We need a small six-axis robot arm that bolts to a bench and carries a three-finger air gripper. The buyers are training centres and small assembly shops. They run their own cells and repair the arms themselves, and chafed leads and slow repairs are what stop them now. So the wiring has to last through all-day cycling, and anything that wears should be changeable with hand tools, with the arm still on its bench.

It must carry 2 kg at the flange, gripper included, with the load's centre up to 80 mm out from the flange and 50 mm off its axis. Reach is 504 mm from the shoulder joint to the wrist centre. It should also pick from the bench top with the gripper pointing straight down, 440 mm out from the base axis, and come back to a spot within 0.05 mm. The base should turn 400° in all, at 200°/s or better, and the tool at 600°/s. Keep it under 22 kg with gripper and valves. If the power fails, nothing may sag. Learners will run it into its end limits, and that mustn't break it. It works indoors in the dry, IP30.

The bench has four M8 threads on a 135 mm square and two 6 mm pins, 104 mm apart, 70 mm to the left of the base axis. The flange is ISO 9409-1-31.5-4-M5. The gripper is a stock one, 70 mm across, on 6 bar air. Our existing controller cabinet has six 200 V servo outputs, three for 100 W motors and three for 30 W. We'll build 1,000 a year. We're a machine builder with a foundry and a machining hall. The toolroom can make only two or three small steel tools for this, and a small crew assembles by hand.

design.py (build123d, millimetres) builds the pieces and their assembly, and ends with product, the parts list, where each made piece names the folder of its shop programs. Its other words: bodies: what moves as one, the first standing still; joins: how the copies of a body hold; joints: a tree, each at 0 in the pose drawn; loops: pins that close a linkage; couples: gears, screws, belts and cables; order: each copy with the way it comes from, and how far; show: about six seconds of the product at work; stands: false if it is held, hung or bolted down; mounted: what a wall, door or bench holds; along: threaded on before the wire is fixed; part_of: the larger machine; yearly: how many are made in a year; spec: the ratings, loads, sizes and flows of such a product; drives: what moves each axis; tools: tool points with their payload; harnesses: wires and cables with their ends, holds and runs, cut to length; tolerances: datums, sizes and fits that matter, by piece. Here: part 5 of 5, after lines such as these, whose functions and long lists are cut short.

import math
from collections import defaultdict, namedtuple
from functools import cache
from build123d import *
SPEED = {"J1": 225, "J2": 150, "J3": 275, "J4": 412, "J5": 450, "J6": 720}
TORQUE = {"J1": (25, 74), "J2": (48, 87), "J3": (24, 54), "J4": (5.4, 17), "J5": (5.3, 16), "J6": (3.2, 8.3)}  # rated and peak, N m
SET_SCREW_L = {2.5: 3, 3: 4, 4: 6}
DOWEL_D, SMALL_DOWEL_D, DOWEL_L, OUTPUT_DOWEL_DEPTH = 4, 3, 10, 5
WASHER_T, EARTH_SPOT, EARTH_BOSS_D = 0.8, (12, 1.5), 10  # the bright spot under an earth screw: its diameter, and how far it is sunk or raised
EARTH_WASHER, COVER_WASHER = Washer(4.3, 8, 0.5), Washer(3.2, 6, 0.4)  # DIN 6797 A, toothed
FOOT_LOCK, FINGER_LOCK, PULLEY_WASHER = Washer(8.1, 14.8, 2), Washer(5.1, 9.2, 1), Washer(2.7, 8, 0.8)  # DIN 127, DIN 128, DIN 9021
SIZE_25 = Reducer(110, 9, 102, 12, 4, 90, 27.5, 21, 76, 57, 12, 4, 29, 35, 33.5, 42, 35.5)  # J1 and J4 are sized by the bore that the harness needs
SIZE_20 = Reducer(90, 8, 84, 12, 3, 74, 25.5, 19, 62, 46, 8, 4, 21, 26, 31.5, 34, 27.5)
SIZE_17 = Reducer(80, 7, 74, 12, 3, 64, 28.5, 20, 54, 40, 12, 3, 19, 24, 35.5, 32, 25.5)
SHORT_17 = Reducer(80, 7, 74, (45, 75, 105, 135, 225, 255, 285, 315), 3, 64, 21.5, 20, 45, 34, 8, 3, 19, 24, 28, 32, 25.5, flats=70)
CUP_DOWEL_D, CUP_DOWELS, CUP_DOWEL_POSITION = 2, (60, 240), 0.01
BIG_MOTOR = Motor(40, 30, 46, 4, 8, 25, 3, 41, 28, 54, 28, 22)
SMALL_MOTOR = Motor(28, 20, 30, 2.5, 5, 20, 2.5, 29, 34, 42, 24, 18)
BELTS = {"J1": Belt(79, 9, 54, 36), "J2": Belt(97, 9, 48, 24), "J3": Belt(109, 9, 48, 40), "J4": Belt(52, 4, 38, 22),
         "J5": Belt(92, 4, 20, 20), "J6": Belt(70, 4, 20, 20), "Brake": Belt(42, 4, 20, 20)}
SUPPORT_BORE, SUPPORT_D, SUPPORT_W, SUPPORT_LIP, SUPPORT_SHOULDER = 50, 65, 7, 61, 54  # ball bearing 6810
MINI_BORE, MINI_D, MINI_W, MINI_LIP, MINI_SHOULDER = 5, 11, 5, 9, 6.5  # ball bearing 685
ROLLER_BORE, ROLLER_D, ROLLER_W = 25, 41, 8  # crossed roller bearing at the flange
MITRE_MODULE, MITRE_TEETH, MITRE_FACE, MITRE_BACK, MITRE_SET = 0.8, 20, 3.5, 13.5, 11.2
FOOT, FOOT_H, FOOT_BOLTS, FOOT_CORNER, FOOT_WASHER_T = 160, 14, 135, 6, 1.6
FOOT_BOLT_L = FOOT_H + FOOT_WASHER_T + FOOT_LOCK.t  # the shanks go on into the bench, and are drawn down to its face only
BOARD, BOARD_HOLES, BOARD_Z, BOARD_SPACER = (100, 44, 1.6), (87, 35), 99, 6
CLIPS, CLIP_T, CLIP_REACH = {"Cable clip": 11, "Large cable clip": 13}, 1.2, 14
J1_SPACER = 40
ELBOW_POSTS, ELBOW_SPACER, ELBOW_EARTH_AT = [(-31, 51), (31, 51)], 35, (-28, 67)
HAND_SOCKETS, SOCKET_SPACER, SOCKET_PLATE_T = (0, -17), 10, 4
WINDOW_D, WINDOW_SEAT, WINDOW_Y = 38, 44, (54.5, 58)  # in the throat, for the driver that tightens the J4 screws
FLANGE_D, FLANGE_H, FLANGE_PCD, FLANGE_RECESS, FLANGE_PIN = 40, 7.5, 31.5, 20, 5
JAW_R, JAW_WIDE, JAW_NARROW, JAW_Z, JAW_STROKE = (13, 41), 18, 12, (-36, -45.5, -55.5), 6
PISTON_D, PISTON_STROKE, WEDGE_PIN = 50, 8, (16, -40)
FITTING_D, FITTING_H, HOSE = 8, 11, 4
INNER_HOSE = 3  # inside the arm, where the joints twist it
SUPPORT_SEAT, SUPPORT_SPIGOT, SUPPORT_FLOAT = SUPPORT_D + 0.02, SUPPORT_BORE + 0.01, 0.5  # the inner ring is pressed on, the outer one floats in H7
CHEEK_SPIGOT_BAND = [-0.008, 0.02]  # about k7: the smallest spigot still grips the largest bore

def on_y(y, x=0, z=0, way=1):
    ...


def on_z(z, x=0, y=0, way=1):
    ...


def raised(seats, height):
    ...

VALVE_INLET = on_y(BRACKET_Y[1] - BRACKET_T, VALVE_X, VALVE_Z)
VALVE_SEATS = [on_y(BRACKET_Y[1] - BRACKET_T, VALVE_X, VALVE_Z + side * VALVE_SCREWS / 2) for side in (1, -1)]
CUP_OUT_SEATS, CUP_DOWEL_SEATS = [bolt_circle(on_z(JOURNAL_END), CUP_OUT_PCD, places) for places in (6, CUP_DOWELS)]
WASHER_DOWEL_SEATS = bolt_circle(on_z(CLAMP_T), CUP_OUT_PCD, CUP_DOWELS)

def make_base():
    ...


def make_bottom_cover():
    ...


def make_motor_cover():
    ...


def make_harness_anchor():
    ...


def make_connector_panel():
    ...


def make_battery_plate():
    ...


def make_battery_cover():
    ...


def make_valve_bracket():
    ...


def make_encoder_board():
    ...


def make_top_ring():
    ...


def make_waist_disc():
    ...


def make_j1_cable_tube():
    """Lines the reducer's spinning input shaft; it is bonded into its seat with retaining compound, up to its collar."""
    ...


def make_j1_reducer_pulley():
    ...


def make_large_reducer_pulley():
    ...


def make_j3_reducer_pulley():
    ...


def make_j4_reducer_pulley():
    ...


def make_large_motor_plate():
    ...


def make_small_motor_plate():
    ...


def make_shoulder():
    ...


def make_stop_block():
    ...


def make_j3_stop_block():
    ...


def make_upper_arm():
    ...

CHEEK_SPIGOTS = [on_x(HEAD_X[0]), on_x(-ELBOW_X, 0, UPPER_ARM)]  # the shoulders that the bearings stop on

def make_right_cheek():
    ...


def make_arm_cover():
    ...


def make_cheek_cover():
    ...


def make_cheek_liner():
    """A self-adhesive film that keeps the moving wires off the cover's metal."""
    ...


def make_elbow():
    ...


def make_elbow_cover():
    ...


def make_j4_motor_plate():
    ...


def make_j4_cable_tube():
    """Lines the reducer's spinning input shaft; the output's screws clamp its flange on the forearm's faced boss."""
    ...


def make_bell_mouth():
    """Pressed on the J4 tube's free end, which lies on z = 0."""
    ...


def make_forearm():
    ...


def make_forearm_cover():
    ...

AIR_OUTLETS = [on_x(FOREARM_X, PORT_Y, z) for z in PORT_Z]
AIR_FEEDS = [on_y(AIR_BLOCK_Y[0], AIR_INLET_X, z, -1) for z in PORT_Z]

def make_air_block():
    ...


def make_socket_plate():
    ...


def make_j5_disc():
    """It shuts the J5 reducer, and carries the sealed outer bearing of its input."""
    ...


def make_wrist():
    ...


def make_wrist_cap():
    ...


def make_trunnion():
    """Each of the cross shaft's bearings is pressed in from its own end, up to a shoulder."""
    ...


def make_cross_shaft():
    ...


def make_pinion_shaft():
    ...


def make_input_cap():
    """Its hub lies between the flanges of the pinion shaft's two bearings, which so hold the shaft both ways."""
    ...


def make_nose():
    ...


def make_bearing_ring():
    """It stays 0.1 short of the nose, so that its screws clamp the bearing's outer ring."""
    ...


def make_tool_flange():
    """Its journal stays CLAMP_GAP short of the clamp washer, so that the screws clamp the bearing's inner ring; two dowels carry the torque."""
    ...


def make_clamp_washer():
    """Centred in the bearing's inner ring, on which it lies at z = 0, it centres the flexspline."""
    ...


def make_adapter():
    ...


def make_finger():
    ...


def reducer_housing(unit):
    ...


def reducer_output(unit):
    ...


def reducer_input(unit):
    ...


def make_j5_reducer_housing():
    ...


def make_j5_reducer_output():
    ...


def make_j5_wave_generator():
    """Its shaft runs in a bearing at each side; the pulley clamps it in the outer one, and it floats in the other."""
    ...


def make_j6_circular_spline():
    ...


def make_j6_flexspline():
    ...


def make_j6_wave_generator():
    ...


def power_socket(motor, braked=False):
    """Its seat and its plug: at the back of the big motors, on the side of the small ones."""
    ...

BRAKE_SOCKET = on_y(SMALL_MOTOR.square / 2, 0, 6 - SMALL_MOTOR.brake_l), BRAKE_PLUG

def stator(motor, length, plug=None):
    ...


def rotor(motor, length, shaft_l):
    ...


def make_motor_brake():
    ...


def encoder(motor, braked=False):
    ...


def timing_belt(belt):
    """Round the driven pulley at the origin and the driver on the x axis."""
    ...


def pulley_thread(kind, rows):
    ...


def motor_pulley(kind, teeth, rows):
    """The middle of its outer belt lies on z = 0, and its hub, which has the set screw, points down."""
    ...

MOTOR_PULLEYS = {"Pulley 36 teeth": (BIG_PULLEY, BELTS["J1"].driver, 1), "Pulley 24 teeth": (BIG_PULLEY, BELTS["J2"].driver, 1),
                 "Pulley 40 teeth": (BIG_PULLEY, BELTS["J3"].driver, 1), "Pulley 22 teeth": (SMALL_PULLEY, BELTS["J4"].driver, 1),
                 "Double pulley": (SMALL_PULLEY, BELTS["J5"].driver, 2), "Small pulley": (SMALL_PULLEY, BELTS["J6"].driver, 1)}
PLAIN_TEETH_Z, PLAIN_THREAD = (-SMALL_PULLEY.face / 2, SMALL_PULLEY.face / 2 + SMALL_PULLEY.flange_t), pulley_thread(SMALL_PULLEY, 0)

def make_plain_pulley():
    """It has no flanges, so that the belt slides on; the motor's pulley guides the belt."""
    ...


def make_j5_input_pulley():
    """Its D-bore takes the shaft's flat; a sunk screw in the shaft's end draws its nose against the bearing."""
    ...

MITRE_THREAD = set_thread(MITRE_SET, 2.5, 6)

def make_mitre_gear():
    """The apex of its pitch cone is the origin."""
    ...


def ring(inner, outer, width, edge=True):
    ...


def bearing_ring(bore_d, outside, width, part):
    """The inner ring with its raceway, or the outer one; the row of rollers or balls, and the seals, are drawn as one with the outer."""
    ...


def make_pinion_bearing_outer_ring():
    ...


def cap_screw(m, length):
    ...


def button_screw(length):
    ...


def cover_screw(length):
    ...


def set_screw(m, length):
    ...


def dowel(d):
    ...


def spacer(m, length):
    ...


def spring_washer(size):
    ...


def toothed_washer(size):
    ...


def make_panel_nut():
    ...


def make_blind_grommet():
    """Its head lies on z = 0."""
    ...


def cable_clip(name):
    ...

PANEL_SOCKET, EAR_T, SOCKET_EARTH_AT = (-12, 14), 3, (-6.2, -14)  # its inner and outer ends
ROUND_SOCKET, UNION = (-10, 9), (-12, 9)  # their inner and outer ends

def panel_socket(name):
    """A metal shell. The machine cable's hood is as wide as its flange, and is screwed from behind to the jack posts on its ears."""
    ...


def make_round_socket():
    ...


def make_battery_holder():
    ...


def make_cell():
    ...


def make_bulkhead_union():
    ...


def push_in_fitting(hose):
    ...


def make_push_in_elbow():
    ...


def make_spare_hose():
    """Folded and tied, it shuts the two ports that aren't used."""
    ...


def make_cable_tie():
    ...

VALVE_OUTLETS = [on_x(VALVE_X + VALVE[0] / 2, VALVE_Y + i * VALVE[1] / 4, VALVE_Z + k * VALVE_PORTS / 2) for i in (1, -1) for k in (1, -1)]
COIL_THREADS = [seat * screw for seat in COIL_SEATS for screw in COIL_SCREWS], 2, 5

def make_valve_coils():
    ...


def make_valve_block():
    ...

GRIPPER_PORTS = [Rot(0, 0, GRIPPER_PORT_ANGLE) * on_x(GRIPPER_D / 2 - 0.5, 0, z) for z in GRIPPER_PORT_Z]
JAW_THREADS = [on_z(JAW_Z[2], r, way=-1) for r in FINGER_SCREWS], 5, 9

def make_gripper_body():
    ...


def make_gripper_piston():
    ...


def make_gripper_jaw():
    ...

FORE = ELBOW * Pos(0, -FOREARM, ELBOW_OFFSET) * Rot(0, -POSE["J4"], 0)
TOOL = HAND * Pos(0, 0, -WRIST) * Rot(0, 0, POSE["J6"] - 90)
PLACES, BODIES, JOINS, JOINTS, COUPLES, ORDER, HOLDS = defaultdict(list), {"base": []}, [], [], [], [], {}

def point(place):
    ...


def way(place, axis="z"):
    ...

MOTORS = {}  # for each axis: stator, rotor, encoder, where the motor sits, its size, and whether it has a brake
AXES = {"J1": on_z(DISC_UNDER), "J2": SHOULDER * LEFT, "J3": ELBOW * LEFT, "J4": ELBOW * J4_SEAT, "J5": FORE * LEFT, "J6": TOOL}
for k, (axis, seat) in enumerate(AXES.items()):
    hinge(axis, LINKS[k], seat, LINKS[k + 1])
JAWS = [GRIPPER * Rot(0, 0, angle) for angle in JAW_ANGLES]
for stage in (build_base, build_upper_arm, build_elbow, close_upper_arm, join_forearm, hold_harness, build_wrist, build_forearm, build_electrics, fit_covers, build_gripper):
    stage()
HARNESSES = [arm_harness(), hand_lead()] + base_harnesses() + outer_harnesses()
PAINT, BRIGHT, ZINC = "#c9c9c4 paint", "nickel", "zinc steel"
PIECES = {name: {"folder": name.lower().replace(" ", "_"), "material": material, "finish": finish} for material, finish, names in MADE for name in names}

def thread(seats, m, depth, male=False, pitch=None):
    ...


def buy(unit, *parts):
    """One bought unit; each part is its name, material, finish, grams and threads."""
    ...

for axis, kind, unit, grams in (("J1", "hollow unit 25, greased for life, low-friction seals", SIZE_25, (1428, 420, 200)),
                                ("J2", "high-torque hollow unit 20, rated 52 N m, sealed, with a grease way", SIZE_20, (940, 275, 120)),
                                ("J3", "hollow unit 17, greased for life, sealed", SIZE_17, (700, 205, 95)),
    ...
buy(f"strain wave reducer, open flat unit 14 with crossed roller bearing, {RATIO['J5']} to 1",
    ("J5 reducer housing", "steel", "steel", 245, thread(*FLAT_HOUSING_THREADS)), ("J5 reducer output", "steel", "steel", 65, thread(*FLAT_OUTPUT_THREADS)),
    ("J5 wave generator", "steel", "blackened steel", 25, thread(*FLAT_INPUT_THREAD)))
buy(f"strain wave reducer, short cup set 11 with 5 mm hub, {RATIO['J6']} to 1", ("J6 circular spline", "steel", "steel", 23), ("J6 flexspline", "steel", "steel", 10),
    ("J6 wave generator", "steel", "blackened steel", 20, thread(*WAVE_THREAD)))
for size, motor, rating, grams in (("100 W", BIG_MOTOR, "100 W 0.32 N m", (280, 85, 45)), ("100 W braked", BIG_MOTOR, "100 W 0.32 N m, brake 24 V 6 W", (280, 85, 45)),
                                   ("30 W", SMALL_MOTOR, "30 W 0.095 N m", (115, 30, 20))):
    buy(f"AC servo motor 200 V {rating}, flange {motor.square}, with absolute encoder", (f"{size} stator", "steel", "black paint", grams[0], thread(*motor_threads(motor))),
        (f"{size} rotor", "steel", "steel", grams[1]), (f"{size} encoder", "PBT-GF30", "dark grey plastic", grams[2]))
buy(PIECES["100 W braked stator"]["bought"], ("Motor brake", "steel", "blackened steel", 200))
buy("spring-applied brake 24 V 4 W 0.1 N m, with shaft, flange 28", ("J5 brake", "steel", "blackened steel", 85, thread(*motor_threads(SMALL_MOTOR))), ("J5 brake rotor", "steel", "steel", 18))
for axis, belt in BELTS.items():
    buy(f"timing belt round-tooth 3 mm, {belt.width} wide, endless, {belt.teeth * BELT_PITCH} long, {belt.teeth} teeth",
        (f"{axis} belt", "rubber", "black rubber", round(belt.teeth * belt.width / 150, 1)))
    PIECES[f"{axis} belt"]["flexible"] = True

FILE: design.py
for (name, (kind, teeth, rows)), belt, grams in zip(MOTOR_PULLEYS.items(), BELTS.values(), (33, 17, 40, 6, 8, 5)):
    buy(f"timing pulley HTD 3M, {teeth} teeth, belt {'2 x ' * (rows - 1)}{belt.width}, with hub, bore {kind.bore}",
        (name, "aluminium", "aluminium", grams, thread(*pulley_thread(kind, rows))))
buy(f"timing pulley HTD 3M, {BELTS['J6'].driven} teeth, belt 4, no flanges, with hub, bore 5", ("Plain pulley", "aluminium", "aluminium", 4.5, thread(*PLAIN_THREAD)))
buy(f"timing pulley HTD 3M, {BELTS['J5'].driven} teeth, belt 4, no flanges, counterbored, D-bore 5", ("J5 input pulley", "aluminium", "aluminium", 3))
buy(f"mitre gear module {MITRE_MODULE}, {MITRE_TEETH} teeth, bore 5, hardened", ("Mitre gear", "hardened steel", "steel", 6, thread(*MITRE_THREAD)))
buy("thin section bearing 50 x 65 x 7, radial, clearance C3, 6.1 kN", ("Support bearing inner ring", "bearing steel", "steel", 20), ("Support bearing outer ring", "bearing steel", "steel", 32))
buy("flanged ball bearing F685, 5 x 11 x 5, flange 12.5 x 1, shielded, 0.7 kN",
    ("Pinion bearing inner ring", "bearing steel", "steel", 0.7), ("Pinion bearing outer ring", "bearing steel", "steel", 1.5))
buy("sealed crossed roller bearing 25 x 41 x 8, 3.8 kN", ("Flange bearing inner ring", "bearing steel", "steel", 15), ("Flange bearing outer ring", "bearing steel", "steel", 35))
SPACERS = {"Long spacer": (4, J1_SPACER), "Cover spacer": (3, ELBOW_SPACER), "Socket spacer": (4, SOCKET_SPACER), "Short spacer": (3, BOARD_SPACER),
           "Jack post": (3, PANEL_SOCKET[1] - EAR_T)}
for name, (m, length) in SPACERS.items():
    buy(f"male-female hexagon standoff M{m} x {length} + {2 * m}, steel",
        (name, "steel", ZINC, round(m * m * length / 45), thread([on_z(0)], m, 2 * m, True), thread([on_z(length)], m, min(2 * m, length - 1))))
for name, d in CLIPS.items():
    buy(f"nylon P-clip for a {d} mm bundle, hole 4.5", (name, "PA6", "white plastic", 1))
buy(f"blind grommet for a {WINDOW_D} hole", ("Blind grommet", "rubber", "#c9c9c4 rubber", 4))
buy("rectangular metal panel socket for a screw-locked hood, 24 ways and a leading earth contact, 600 V 9 A, keyed, with Mini-Fit headers", ("Power socket", "aluminium", BRIGHT, 45))
buy("rectangular metal panel socket for a screw-locked, screened hood, 36 ways, 60 V 2 A, keyed, with DF11 and Micro-Fit headers", ("Signal socket", "aluminium", BRIGHT, 45))
buy("M8 panel socket, 5 pins, 30 V 3 A", ("Round socket", "brass", BRIGHT, 6, thread([on_z(0)], 8, -ROUND_SOCKET[0], True, 1)))
buy("battery holder for 4 AA cells, with four plus leads and a common minus lead", ("Battery holder", "PP", "black plastic", 20))
buy("push-in reducing bulkhead union for 4 and 3 mm hose, M8x1", ("Bulkhead union", "brass", BRIGHT, 8, thread([on_z(0)], 8, -UNION[0], True, 1)))
for name, d in (("Push-in fitting", HOSE), ("Small push-in fitting", INNER_HOSE)):
    buy(f"straight push-in fitting M5 for {d} mm hose", (name, "brass", BRIGHT, 3, thread([on_z(0)], 5, 3.5, True)))
buy("push-in swivel elbow M5 for 4 mm hose", ("Push-in elbow", "brass", BRIGHT, 5, thread([on_z(0)], 5, 3.5, True)))
buy("PU hose 4 x 2.5, 60 long", ("Spare hose", "TPU", "#2f86d6 plastic", 0.6))
buy("cable tie 2.5 wide", ("Cable tie", "PA6", "white plastic", 0.1))
buy("pair of valve solenoids 24 V 0.6 W, with leads", ("Valve coils", "PBT-GF30", "black plastic", 22))
buy("block of two 5/2 air valves, M5, 7 bar",
    ("Valve block", "aluminium", "#b9bab6 paint", 36, thread(VALVE_OUTLETS + [VALVE_INLET], 5, 4.5), thread(VALVE_SEATS, 3, 5), thread(*COIL_THREADS)))
buy("three-jaw parallel air gripper MHS3-50D, cylinder bore 50, 6 bar", ("Gripper body", "aluminium", "aluminium", 330, thread(GRIPPER_PORTS, 5, 4.5)),
    ("Gripper piston", "hardened steel", "steel", 70), ("Gripper jaw", "hardened steel", "blackened steel", 50, thread(*JAW_THREADS)))
for name in (*CLIPS, "Spare hose", "Cable tie"):
    PIECES[name]["flexible"] = True
# Screws and set screws, but for the earth screws, go in with thread-locker, and liquid gasket seals the wrist's grease room; neither is listed
PIECES.update({name: {"bought": name.replace("Cap screw", "ISO4762"), "material": "steel", "finish": BRIGHT} for name in PLACES if name.startswith("Cap screw")})
PIECES.update({f"Set screw M{m}": {"bought": f"ISO4026 M{m}x{length}", "finish": "blackened steel"} for m, length in SET_SCREW_L.items()})
PIECES.update({name: {"bought": size} for name, size in {
    "Cover screw": "ISO7045 M3x6", "Long cover screw": "ISO7045 M3x8", "Button screw M4x12": "ISO7380 M4x12", "Earth screw": "ISO4762 M4x8", "Washer M4": "ISO7089 M4",
    "Panel nut": "ISO4035 M8x1", "Dowel 2": "ISO2338 2x10", "Dowel 3": "ISO2338 3x10", "Dowel 4": "ISO2338 4x10", "Dowel 5": "ISO2338 5x10",
    "Cell": "CELL AA",  # ER6 lithium, 3.6 V, listed by its size
    "Shaft bearing inner ring": "BEARING 685", "Shaft bearing outer ring": "BEARING 685"}.items()})
for name in ("Cover screw", "Long cover screw", "Button screw M4x12"):
    PIECES[name].update(material="steel", finish=BRIGHT)
buy("toothed lock washer M4, DIN 6797 A, 4.3 x 8 x 0.5", ("Earth washer", "spring steel", ZINC, 0.1))
buy("toothed lock washer M3, DIN 6797 A, 3.2 x 6 x 0.4", ("Cover washer", "spring steel", ZINC, 0.05))
buy("split lock washer M5, DIN 128 A, 5.1 x 9.2 x 1", ("Finger washer", "spring steel", ZINC, 0.35))
buy("wide washer M2.5, DIN 9021, 2.7 x 8 x 0.8", ("Pulley washer", "steel", ZINC, 0.3))
buy("socket cap screw M8 with captive lock washer and plain washer, as long as the bench needs", ("Foot bolt", "steel", BRIGHT, 17, thread([on_z(0)], 8, FOOT_BOLT_L, True)),
    ("Spring washer", "steel", ZINC, 1.6), ("Foot washer", "steel", ZINC, 1.8))
PIECES["Foot bolt"]["hosted"] = True


def copies(name, piece):
    return [place * piece for place in PLACES[name]]


if __name__ == "__main__":
    assembly = Compound(children=[
        *copies("Base", make_base()),  # Base
        *copies("Bottom cover", make_bottom_cover()),  # Bottom cover
        *copies("Motor cover", make_motor_cover()),  # Motor cover
        *copies("Harness anchor", make_harness_anchor()),  # Harness anchor
        *copies("Connector panel", make_connector_panel()),  # Connector panel
        *copies("Battery plate", make_battery_plate()),  # Battery plate
        *copies("Battery cover", make_battery_cover()),  # Battery cover
        *copies("Valve bracket", make_valve_bracket()),  # Valve bracket
        *copies("Encoder board", make_encoder_board()),  # Encoder board
        *copies("Top ring", make_top_ring()),  # Top ring
        *copies("Waist disc", make_waist_disc()),  # Waist disc
        *copies("J1 cable tube", make_j1_cable_tube()),  # J1 cable tube
        *copies("J1 reducer pulley", make_j1_reducer_pulley()),  # J1 reducer pulley
        *copies("Large reducer pulley", make_large_reducer_pulley()),  # Large reducer pulley
        *copies("J3 reducer pulley", make_j3_reducer_pulley()),  # J3 reducer pulley
        *copies("J4 reducer pulley", make_j4_reducer_pulley()),  # J4 reducer pulley
        *copies("Large motor plate", make_large_motor_plate()),  # Large motor plate
        *copies("Small motor plate", make_small_motor_plate()),  # Small motor plate
        *copies("Shoulder", make_shoulder()),  # Shoulder
        *copies("Stop block", make_stop_block()),  # Stop block
        *copies("J3 stop block", make_j3_stop_block()),  # J3 stop block
        *copies("Upper arm", make_upper_arm()),  # Upper arm
        *copies("Right cheek", make_right_cheek()),  # Right cheek
        *copies("Arm cover", make_arm_cover()),  # Arm cover
        *copies("Cheek cover", make_cheek_cover()),  # Cheek cover
        *copies("Cheek liner", make_cheek_liner()),  # Cheek liner
        *copies("Elbow", make_elbow()),  # Elbow
        *copies("Elbow cover", make_elbow_cover()),  # Elbow cover
        *copies("J4 motor plate", make_j4_motor_plate()),  # J4 motor plate
        *copies("J4 cable tube", make_j4_cable_tube()),  # J4 cable tube
        *copies("Bell mouth", make_bell_mouth()),  # Bell mouth
        *copies("Forearm", make_forearm()),  # Forearm
        *copies("Forearm cover", make_forearm_cover()),  # Forearm cover
        *copies("Air block", make_air_block()),  # Air block
        *copies("Socket plate", make_socket_plate()),  # Socket plate
        *copies("J5 disc", make_j5_disc()),  # J5 disc
        *copies("Wrist", make_wrist()),  # Wrist
        *copies("Wrist cap", make_wrist_cap()),  # Wrist cap
        *copies("Trunnion", make_trunnion()),  # Trunnion
        *copies("Cross shaft", make_cross_shaft()),  # Cross shaft
        *copies("Pinion shaft", make_pinion_shaft()),  # Pinion shaft
        *copies("Input cap", make_input_cap()),  # Input cap
        *copies("Nose", make_nose()),  # Nose
        *copies("Bearing ring", make_bearing_ring()),  # Bearing ring
        *copies("Tool flange", make_tool_flange()),  # Tool flange
        *copies("Clamp washer", make_clamp_washer()),  # Clamp washer
        *copies("Adapter", make_adapter()),  # Adapter
        *copies("Finger", make_finger()),  # Finger
        *copies("J1 reducer housing", reducer_housing(SIZE_25)),  # J1 reducer housing
        *copies("J1 reducer output", reducer_output(SIZE_25)),  # J1 reducer output
        *copies("J1 reducer input", reducer_input(SIZE_25)),  # J1 reducer input
        *copies("J2 reducer housing", reducer_housing(SIZE_20)),  # J2 reducer housing
        *copies("J2 reducer output", reducer_output(SIZE_20)),  # J2 reducer output
        *copies("J2 reducer input", reducer_input(SIZE_20)),  # J2 reducer input
        *copies("J3 reducer housing", reducer_housing(SIZE_17)),  # J3 reducer housing
        *copies("J3 reducer output", reducer_output(SIZE_17)),  # J3 reducer output
        *copies("J3 reducer input", reducer_input(SIZE_17)),  # J3 reducer input
        *copies("J4 reducer housing", reducer_housing(SHORT_17)),  # J4 reducer housing
        *copies("J4 reducer output", reducer_output(SHORT_17)),  # J4 reducer output
        *copies("J4 reducer input", reducer_input(SHORT_17)),  # J4 reducer input
        *copies("J5 reducer housing", make_j5_reducer_housing()),  # J5 reducer housing
        *copies("J5 reducer output", make_j5_reducer_output()),  # J5 reducer output
        *copies("J5 wave generator", make_j5_wave_generator()),  # J5 wave generator
        *copies("J6 circular spline", make_j6_circular_spline()),  # J6 circular spline
        *copies("J6 flexspline", make_j6_flexspline()),  # J6 flexspline
        *copies("J6 wave generator", make_j6_wave_generator()),  # J6 wave generator
        *copies("100 W stator", stator(BIG_MOTOR, BIG_MOTOR.stator_l)),  # 100 W stator
        *copies("100 W rotor", rotor(BIG_MOTOR, BIG_MOTOR.stator_l, BIG_MOTOR.shaft_l)),  # 100 W rotor
        *copies("100 W encoder", encoder(BIG_MOTOR)),  # 100 W encoder
        *copies("100 W braked stator", stator(BIG_MOTOR, BIG_MOTOR.stator_l)),  # 100 W braked stator
        *copies("100 W braked rotor", rotor(BIG_MOTOR, BIG_MOTOR.stator_l, BIG_MOTOR.shaft_l)),  # 100 W braked rotor
        *copies("100 W braked encoder", encoder(BIG_MOTOR, True)),  # 100 W braked encoder
        *copies("30 W stator", stator(SMALL_MOTOR, SMALL_MOTOR.stator_l, power_socket(SMALL_MOTOR))),  # 30 W stator
        *copies("30 W rotor", rotor(SMALL_MOTOR, SMALL_MOTOR.stator_l, SMALL_MOTOR.shaft_l)),  # 30 W rotor
        *copies("30 W encoder", encoder(SMALL_MOTOR)),  # 30 W encoder
        *copies("J5 brake", stator(SMALL_MOTOR, SMALL_MOTOR.brake_l, BRAKE_SOCKET)),  # J5 brake
        *copies("J5 brake rotor", rotor(SMALL_MOTOR, SMALL_MOTOR.brake_l, 14.5)),  # J5 brake rotor
        *copies("J1 belt", timing_belt(BELTS["J1"])),  # J1 belt
        *copies("J2 belt", timing_belt(BELTS["J2"])),  # J2 belt
        *copies("J3 belt", timing_belt(BELTS["J3"])),  # J3 belt
        *copies("J4 belt", timing_belt(BELTS["J4"])),  # J4 belt
        *copies("J5 belt", timing_belt(BELTS["J5"])),  # J5 belt
        *copies("J6 belt", timing_belt(BELTS["J6"])),  # J6 belt
        *copies("Brake belt", timing_belt(BELTS["Brake"])),  # Brake belt
        *copies("Pulley 40 teeth", motor_pulley(*MOTOR_PULLEYS["Pulley 40 teeth"])),  # Pulley 40 teeth
        *copies("Pulley 36 teeth", motor_pulley(*MOTOR_PULLEYS["Pulley 36 teeth"])),  # Pulley 36 teeth
        *copies("Pulley 24 teeth", motor_pulley(*MOTOR_PULLEYS["Pulley 24 teeth"])),  # Pulley 24 teeth
        *copies("Pulley 22 teeth", motor_pulley(*MOTOR_PULLEYS["Pulley 22 teeth"])),  # Pulley 22 teeth
        *copies("Plain pulley", make_plain_pulley()),  # Plain pulley
        *copies("J5 input pulley", make_j5_input_pulley()),  # J5 input pulley
        *copies("Small pulley", motor_pulley(*MOTOR_PULLEYS["Small pulley"])),  # Small pulley
        *copies("Double pulley", motor_pulley(*MOTOR_PULLEYS["Double pulley"])),  # Double pulley
        *copies("Support bearing inner ring", bearing_ring(SUPPORT_BORE, SUPPORT_D, SUPPORT_W, "inner")),  # Support bearing inner ring
        *copies("Support bearing outer ring", bearing_ring(SUPPORT_BORE, SUPPORT_D, SUPPORT_W, "outer")),  # Support bearing outer ring
        *copies("Shaft bearing inner ring", bearing_ring(MINI_BORE, MINI_D, MINI_W, "inner")),  # Shaft bearing inner ring
        *copies("Shaft bearing outer ring", bearing_ring(MINI_BORE, MINI_D, MINI_W, "outer")),  # Shaft bearing outer ring
        *copies("Pinion bearing inner ring", bearing_ring(MINI_BORE, MINI_D, MINI_W, "inner")),  # Pinion bearing inner ring
        *copies("Pinion bearing outer ring", make_pinion_bearing_outer_ring()),  # Pinion bearing outer ring
        *copies("Flange bearing inner ring", bearing_ring(ROLLER_BORE, ROLLER_D, ROLLER_W, "inner")),  # Flange bearing inner ring
        *copies("Flange bearing outer ring", bearing_ring(ROLLER_BORE, ROLLER_D, ROLLER_W, "outer")),  # Flange bearing outer ring
        *copies("Motor brake", make_motor_brake()),  # Motor brake
        *copies("Mitre gear", make_mitre_gear()),  # Mitre gear
        *copies("Cover screw", cover_screw(6)),  # Cover screw
        *copies("Long cover screw", cover_screw(8)),  # Long cover screw
        *copies("Panel nut", make_panel_nut()),  # Panel nut
        *copies("Cable clip", cable_clip("Cable clip")),  # Cable clip
        *copies("Large cable clip", cable_clip("Large cable clip")),  # Large cable clip
        *copies("Blind grommet", make_blind_grommet()),  # Blind grommet
        *copies("Round socket", make_round_socket()),  # Round socket
        *copies("Battery holder", make_battery_holder()),  # Battery holder
        *copies("Cell", make_cell()),  # Cell
        *copies("Bulkhead union", make_bulkhead_union()),  # Bulkhead union
        *copies("Push-in fitting", push_in_fitting(HOSE)),  # Push-in fitting
        *copies("Small push-in fitting", push_in_fitting(INNER_HOSE)),  # Small push-in fitting
        *copies("Push-in elbow", make_push_in_elbow()),  # Push-in elbow
        *copies("Spare hose", make_spare_hose()),  # Spare hose
        *copies("Cable tie", make_cable_tie()),  # Cable tie
        *copies("Valve block", make_valve_block()),  # Valve block
        *copies("Valve coils", make_valve_coils()),  # Valve coils
        *copies("Gripper body", make_gripper_body()),  # Gripper body
        *copies("Gripper piston", make_gripper_piston()),  # Gripper piston
        *copies("Gripper jaw", make_gripper_jaw()),  # Gripper jaw
        *copies("Long spacer", spacer(*SPACERS["Long spacer"])),  # Long spacer
        *copies("Cover spacer", spacer(*SPACERS["Cover spacer"])),  # Cover spacer
        *copies("Socket spacer", spacer(*SPACERS["Socket spacer"])),  # Socket spacer
        *copies("Short spacer", spacer(*SPACERS["Short spacer"])),  # Short spacer
        *copies("Jack post", spacer(*SPACERS["Jack post"])),  # Jack post
        *copies("Power socket", panel_socket("power")),  # Power socket
        *copies("Signal socket", panel_socket("signal")),  # Signal socket
        *copies("Cap screw M2x20", cap_screw(2, 20)),  # Cap screw M2x20
        *copies("Cap screw M2.5x6", cap_screw(2.5, 6)),  # Cap screw M2.5x6
        *copies("Cap screw M2.5x12", cap_screw(2.5, 12)),  # Cap screw M2.5x12
        *copies("Cap screw M3x8", cap_screw(3, 8)),  # Cap screw M3x8
        *copies("Cap screw M3x10", cap_screw(3, 10)),  # Cap screw M3x10
        *copies("Cap screw M3x12", cap_screw(3, 12)),  # Cap screw M3x12
        *copies("Cap screw M3x14", cap_screw(3, 14)),  # Cap screw M3x14
        *copies("Cap screw M3x20", cap_screw(3, 20)),  # Cap screw M3x20
        *copies("Cap screw M4x6", cap_screw(4, 6)),  # Cap screw M4x6
        *copies("Cap screw M4x8", cap_screw(4, 8)),  # Cap screw M4x8
        *copies("Cap screw M4x10", cap_screw(4, 10)),  # Cap screw M4x10
        *copies("Cap screw M4x12", cap_screw(4, 12)),  # Cap screw M4x12
        *copies("Cap screw M4x16", cap_screw(4, 16)),  # Cap screw M4x16
        *copies("Cap screw M4x20", cap_screw(4, 20)),  # Cap screw M4x20
        *copies("Cap screw M4x50", cap_screw(4, 50)),  # Cap screw M4x50
        *copies("Cap screw M5x12", cap_screw(5, 12)),  # Cap screw M5x12
        *copies("Cap screw M5x14", cap_screw(5, 14)),  # Cap screw M5x14
        *copies("Cap screw M5x16", cap_screw(5, 16)),  # Cap screw M5x16
        *copies("Button screw M4x12", button_screw(12)),  # Button screw M4x12
        *copies("Set screw M2.5", set_screw(2.5, SET_SCREW_L[2.5])),  # Set screw M2.5
        *copies("Set screw M3", set_screw(3, SET_SCREW_L[3])),  # Set screw M3
        *copies("Set screw M4", set_screw(4, SET_SCREW_L[4])),  # Set screw M4
        *copies("Dowel 2", dowel(CUP_DOWEL_D)),  # Dowel 2
        *copies("Dowel 3", dowel(SMALL_DOWEL_D)),  # Dowel 3
        *copies("Dowel 4", dowel(DOWEL_D)),  # Dowel 4
        *copies("Dowel 5", dowel(FLANGE_PIN)),  # Dowel 5
        *copies("Earth screw", cap_screw(4, 8)),  # Earth screw
        *copies("Earth washer", toothed_washer(EARTH_WASHER)),  # Earth washer
        *copies("Cover washer", toothed_washer(COVER_WASHER)),  # Cover washer
        *copies("Pulley washer", ring(*PULLEY_WASHER, False)),  # Pulley washer

        *copies("Finger washer", spring_washer(FINGER_LOCK)),  # Finger washer
        *copies("Washer M4", ring(4.3, 9, WASHER_T, False)),  # Washer M4
        *copies("Spring washer", spring_washer(FOOT_LOCK)),  # Spring washer
        *copies("Foot bolt", cap_screw(8, FOOT_BOLT_L)),  # Foot bolt
        *copies("Foot washer", ring(8.4, 16, FOOT_WASHER_T, False)),  # Foot washer
    ])

product = {
    "name": "Six-axis bench robot with a three-jaw gripper",
    "yearly": 1000,
    "pieces": PIECES,
    "bodies": BODIES,
    "joins": JOINS,
    "joints": JOINTS,
    "couples": COUPLES,
    "loops": [
              {"between": ["piston", f"jaw {k}"], "type": "slot", "at": point(jaw * on_y(0, *WEDGE_PIN)), "axis": way(jaw, "y"),
               "along": way(jaw * Rot(0, math.degrees(math.atan2(JAW_STROKE, PISTON_STROKE)), 0))} for k, jaw in enumerate(JAWS, 1)],
    "drives": [{"joint": axis, "by": list(MOTORS[axis][:2]), "rated": TORQUE[axis][0], "peak": TORQUE[axis][1], "speed": SPEED[axis],
                "brake": axis in ("J2", "J3", "J5"), **({"with": "J5"} if axis == "J6" else {})} for axis in AXES]
              + [{"joint": "grip", "by": ["Gripper body-1", "Gripper piston-1"], "rated": 920, "peak": 1100, "speed": 60}],  # closing, at 5 and 6 bar
    "tools": [{"on": "Tool flange-1", "at": point(TOOL), "payload_kg": 2}],
    "tolerances": {  # both dowels of J6 carry torque, so their holes stay round, and are held to a close position
        **{name: {"features": [{"at": point(seat), "d": CUP_DOWEL_D, "size": "H7", "position": CUP_DOWEL_POSITION} for seat in raised(seats, -1)]}
           for name, seats in (("Tool flange", CUP_DOWEL_SEATS), ("Clamp washer", WASHER_DOWEL_SEATS))},
        "Right cheek": {"features": [{"at": point(seat), "d": SUPPORT_SPIGOT, "size": CHEEK_SPIGOT_BAND} for seat in raised(CHEEK_SPIGOTS, SUPPORT_W / 2)]}},
    "harnesses": HARNESSES,
    "order": ORDER,
    "show": [
        {"move": {"J1": -40, "J2": 62, "J3": -14, "J5": -48}, "seconds": 1.2},
        {"move": {"grip": PISTON_STROKE}, "seconds": 0.4},
        {"move": {"J2": 22, "J3": -24, "J5": -40}, "seconds": 0.8},
        {"move": {"J1": 10, "J4": 50, "J6": -60}, "seconds": 0.9},
        {"move": {"J1": 60, "J2": 62, "J3": -14, "J4": 0, "J5": -48, "J6": 30}, "seconds": 1.2},
        {"move": {"grip": 0}, "seconds": 0.4},
        {"move": {"J1": 0, "J2": 0, "J3": 0, "J5": 0, "J6": 0}, "seconds": 1.2}],
    "stands": False,
    "mounted": ["Base-1"],
    "part_of": "training cell, whose bench takes the foot bolts",
    "spec": {"grams": 19900,
             "ip": 30, "mates": [["Tool flange-1", f"PCD {FLANGE_PCD}"], ["Base-1", f"holes {FOOT_BOLTS}"]],
             "flows": [{"of": "air", "bar": 6, "in": point(FORE * feed * Pos(0, 0, 6)), "out": point(FORE * outlet * Pos(0, 0, 6)), "bore": 2}
                       for feed, outlet in zip(AIR_FEEDS[:2], AIR_OUTLETS)]},
}
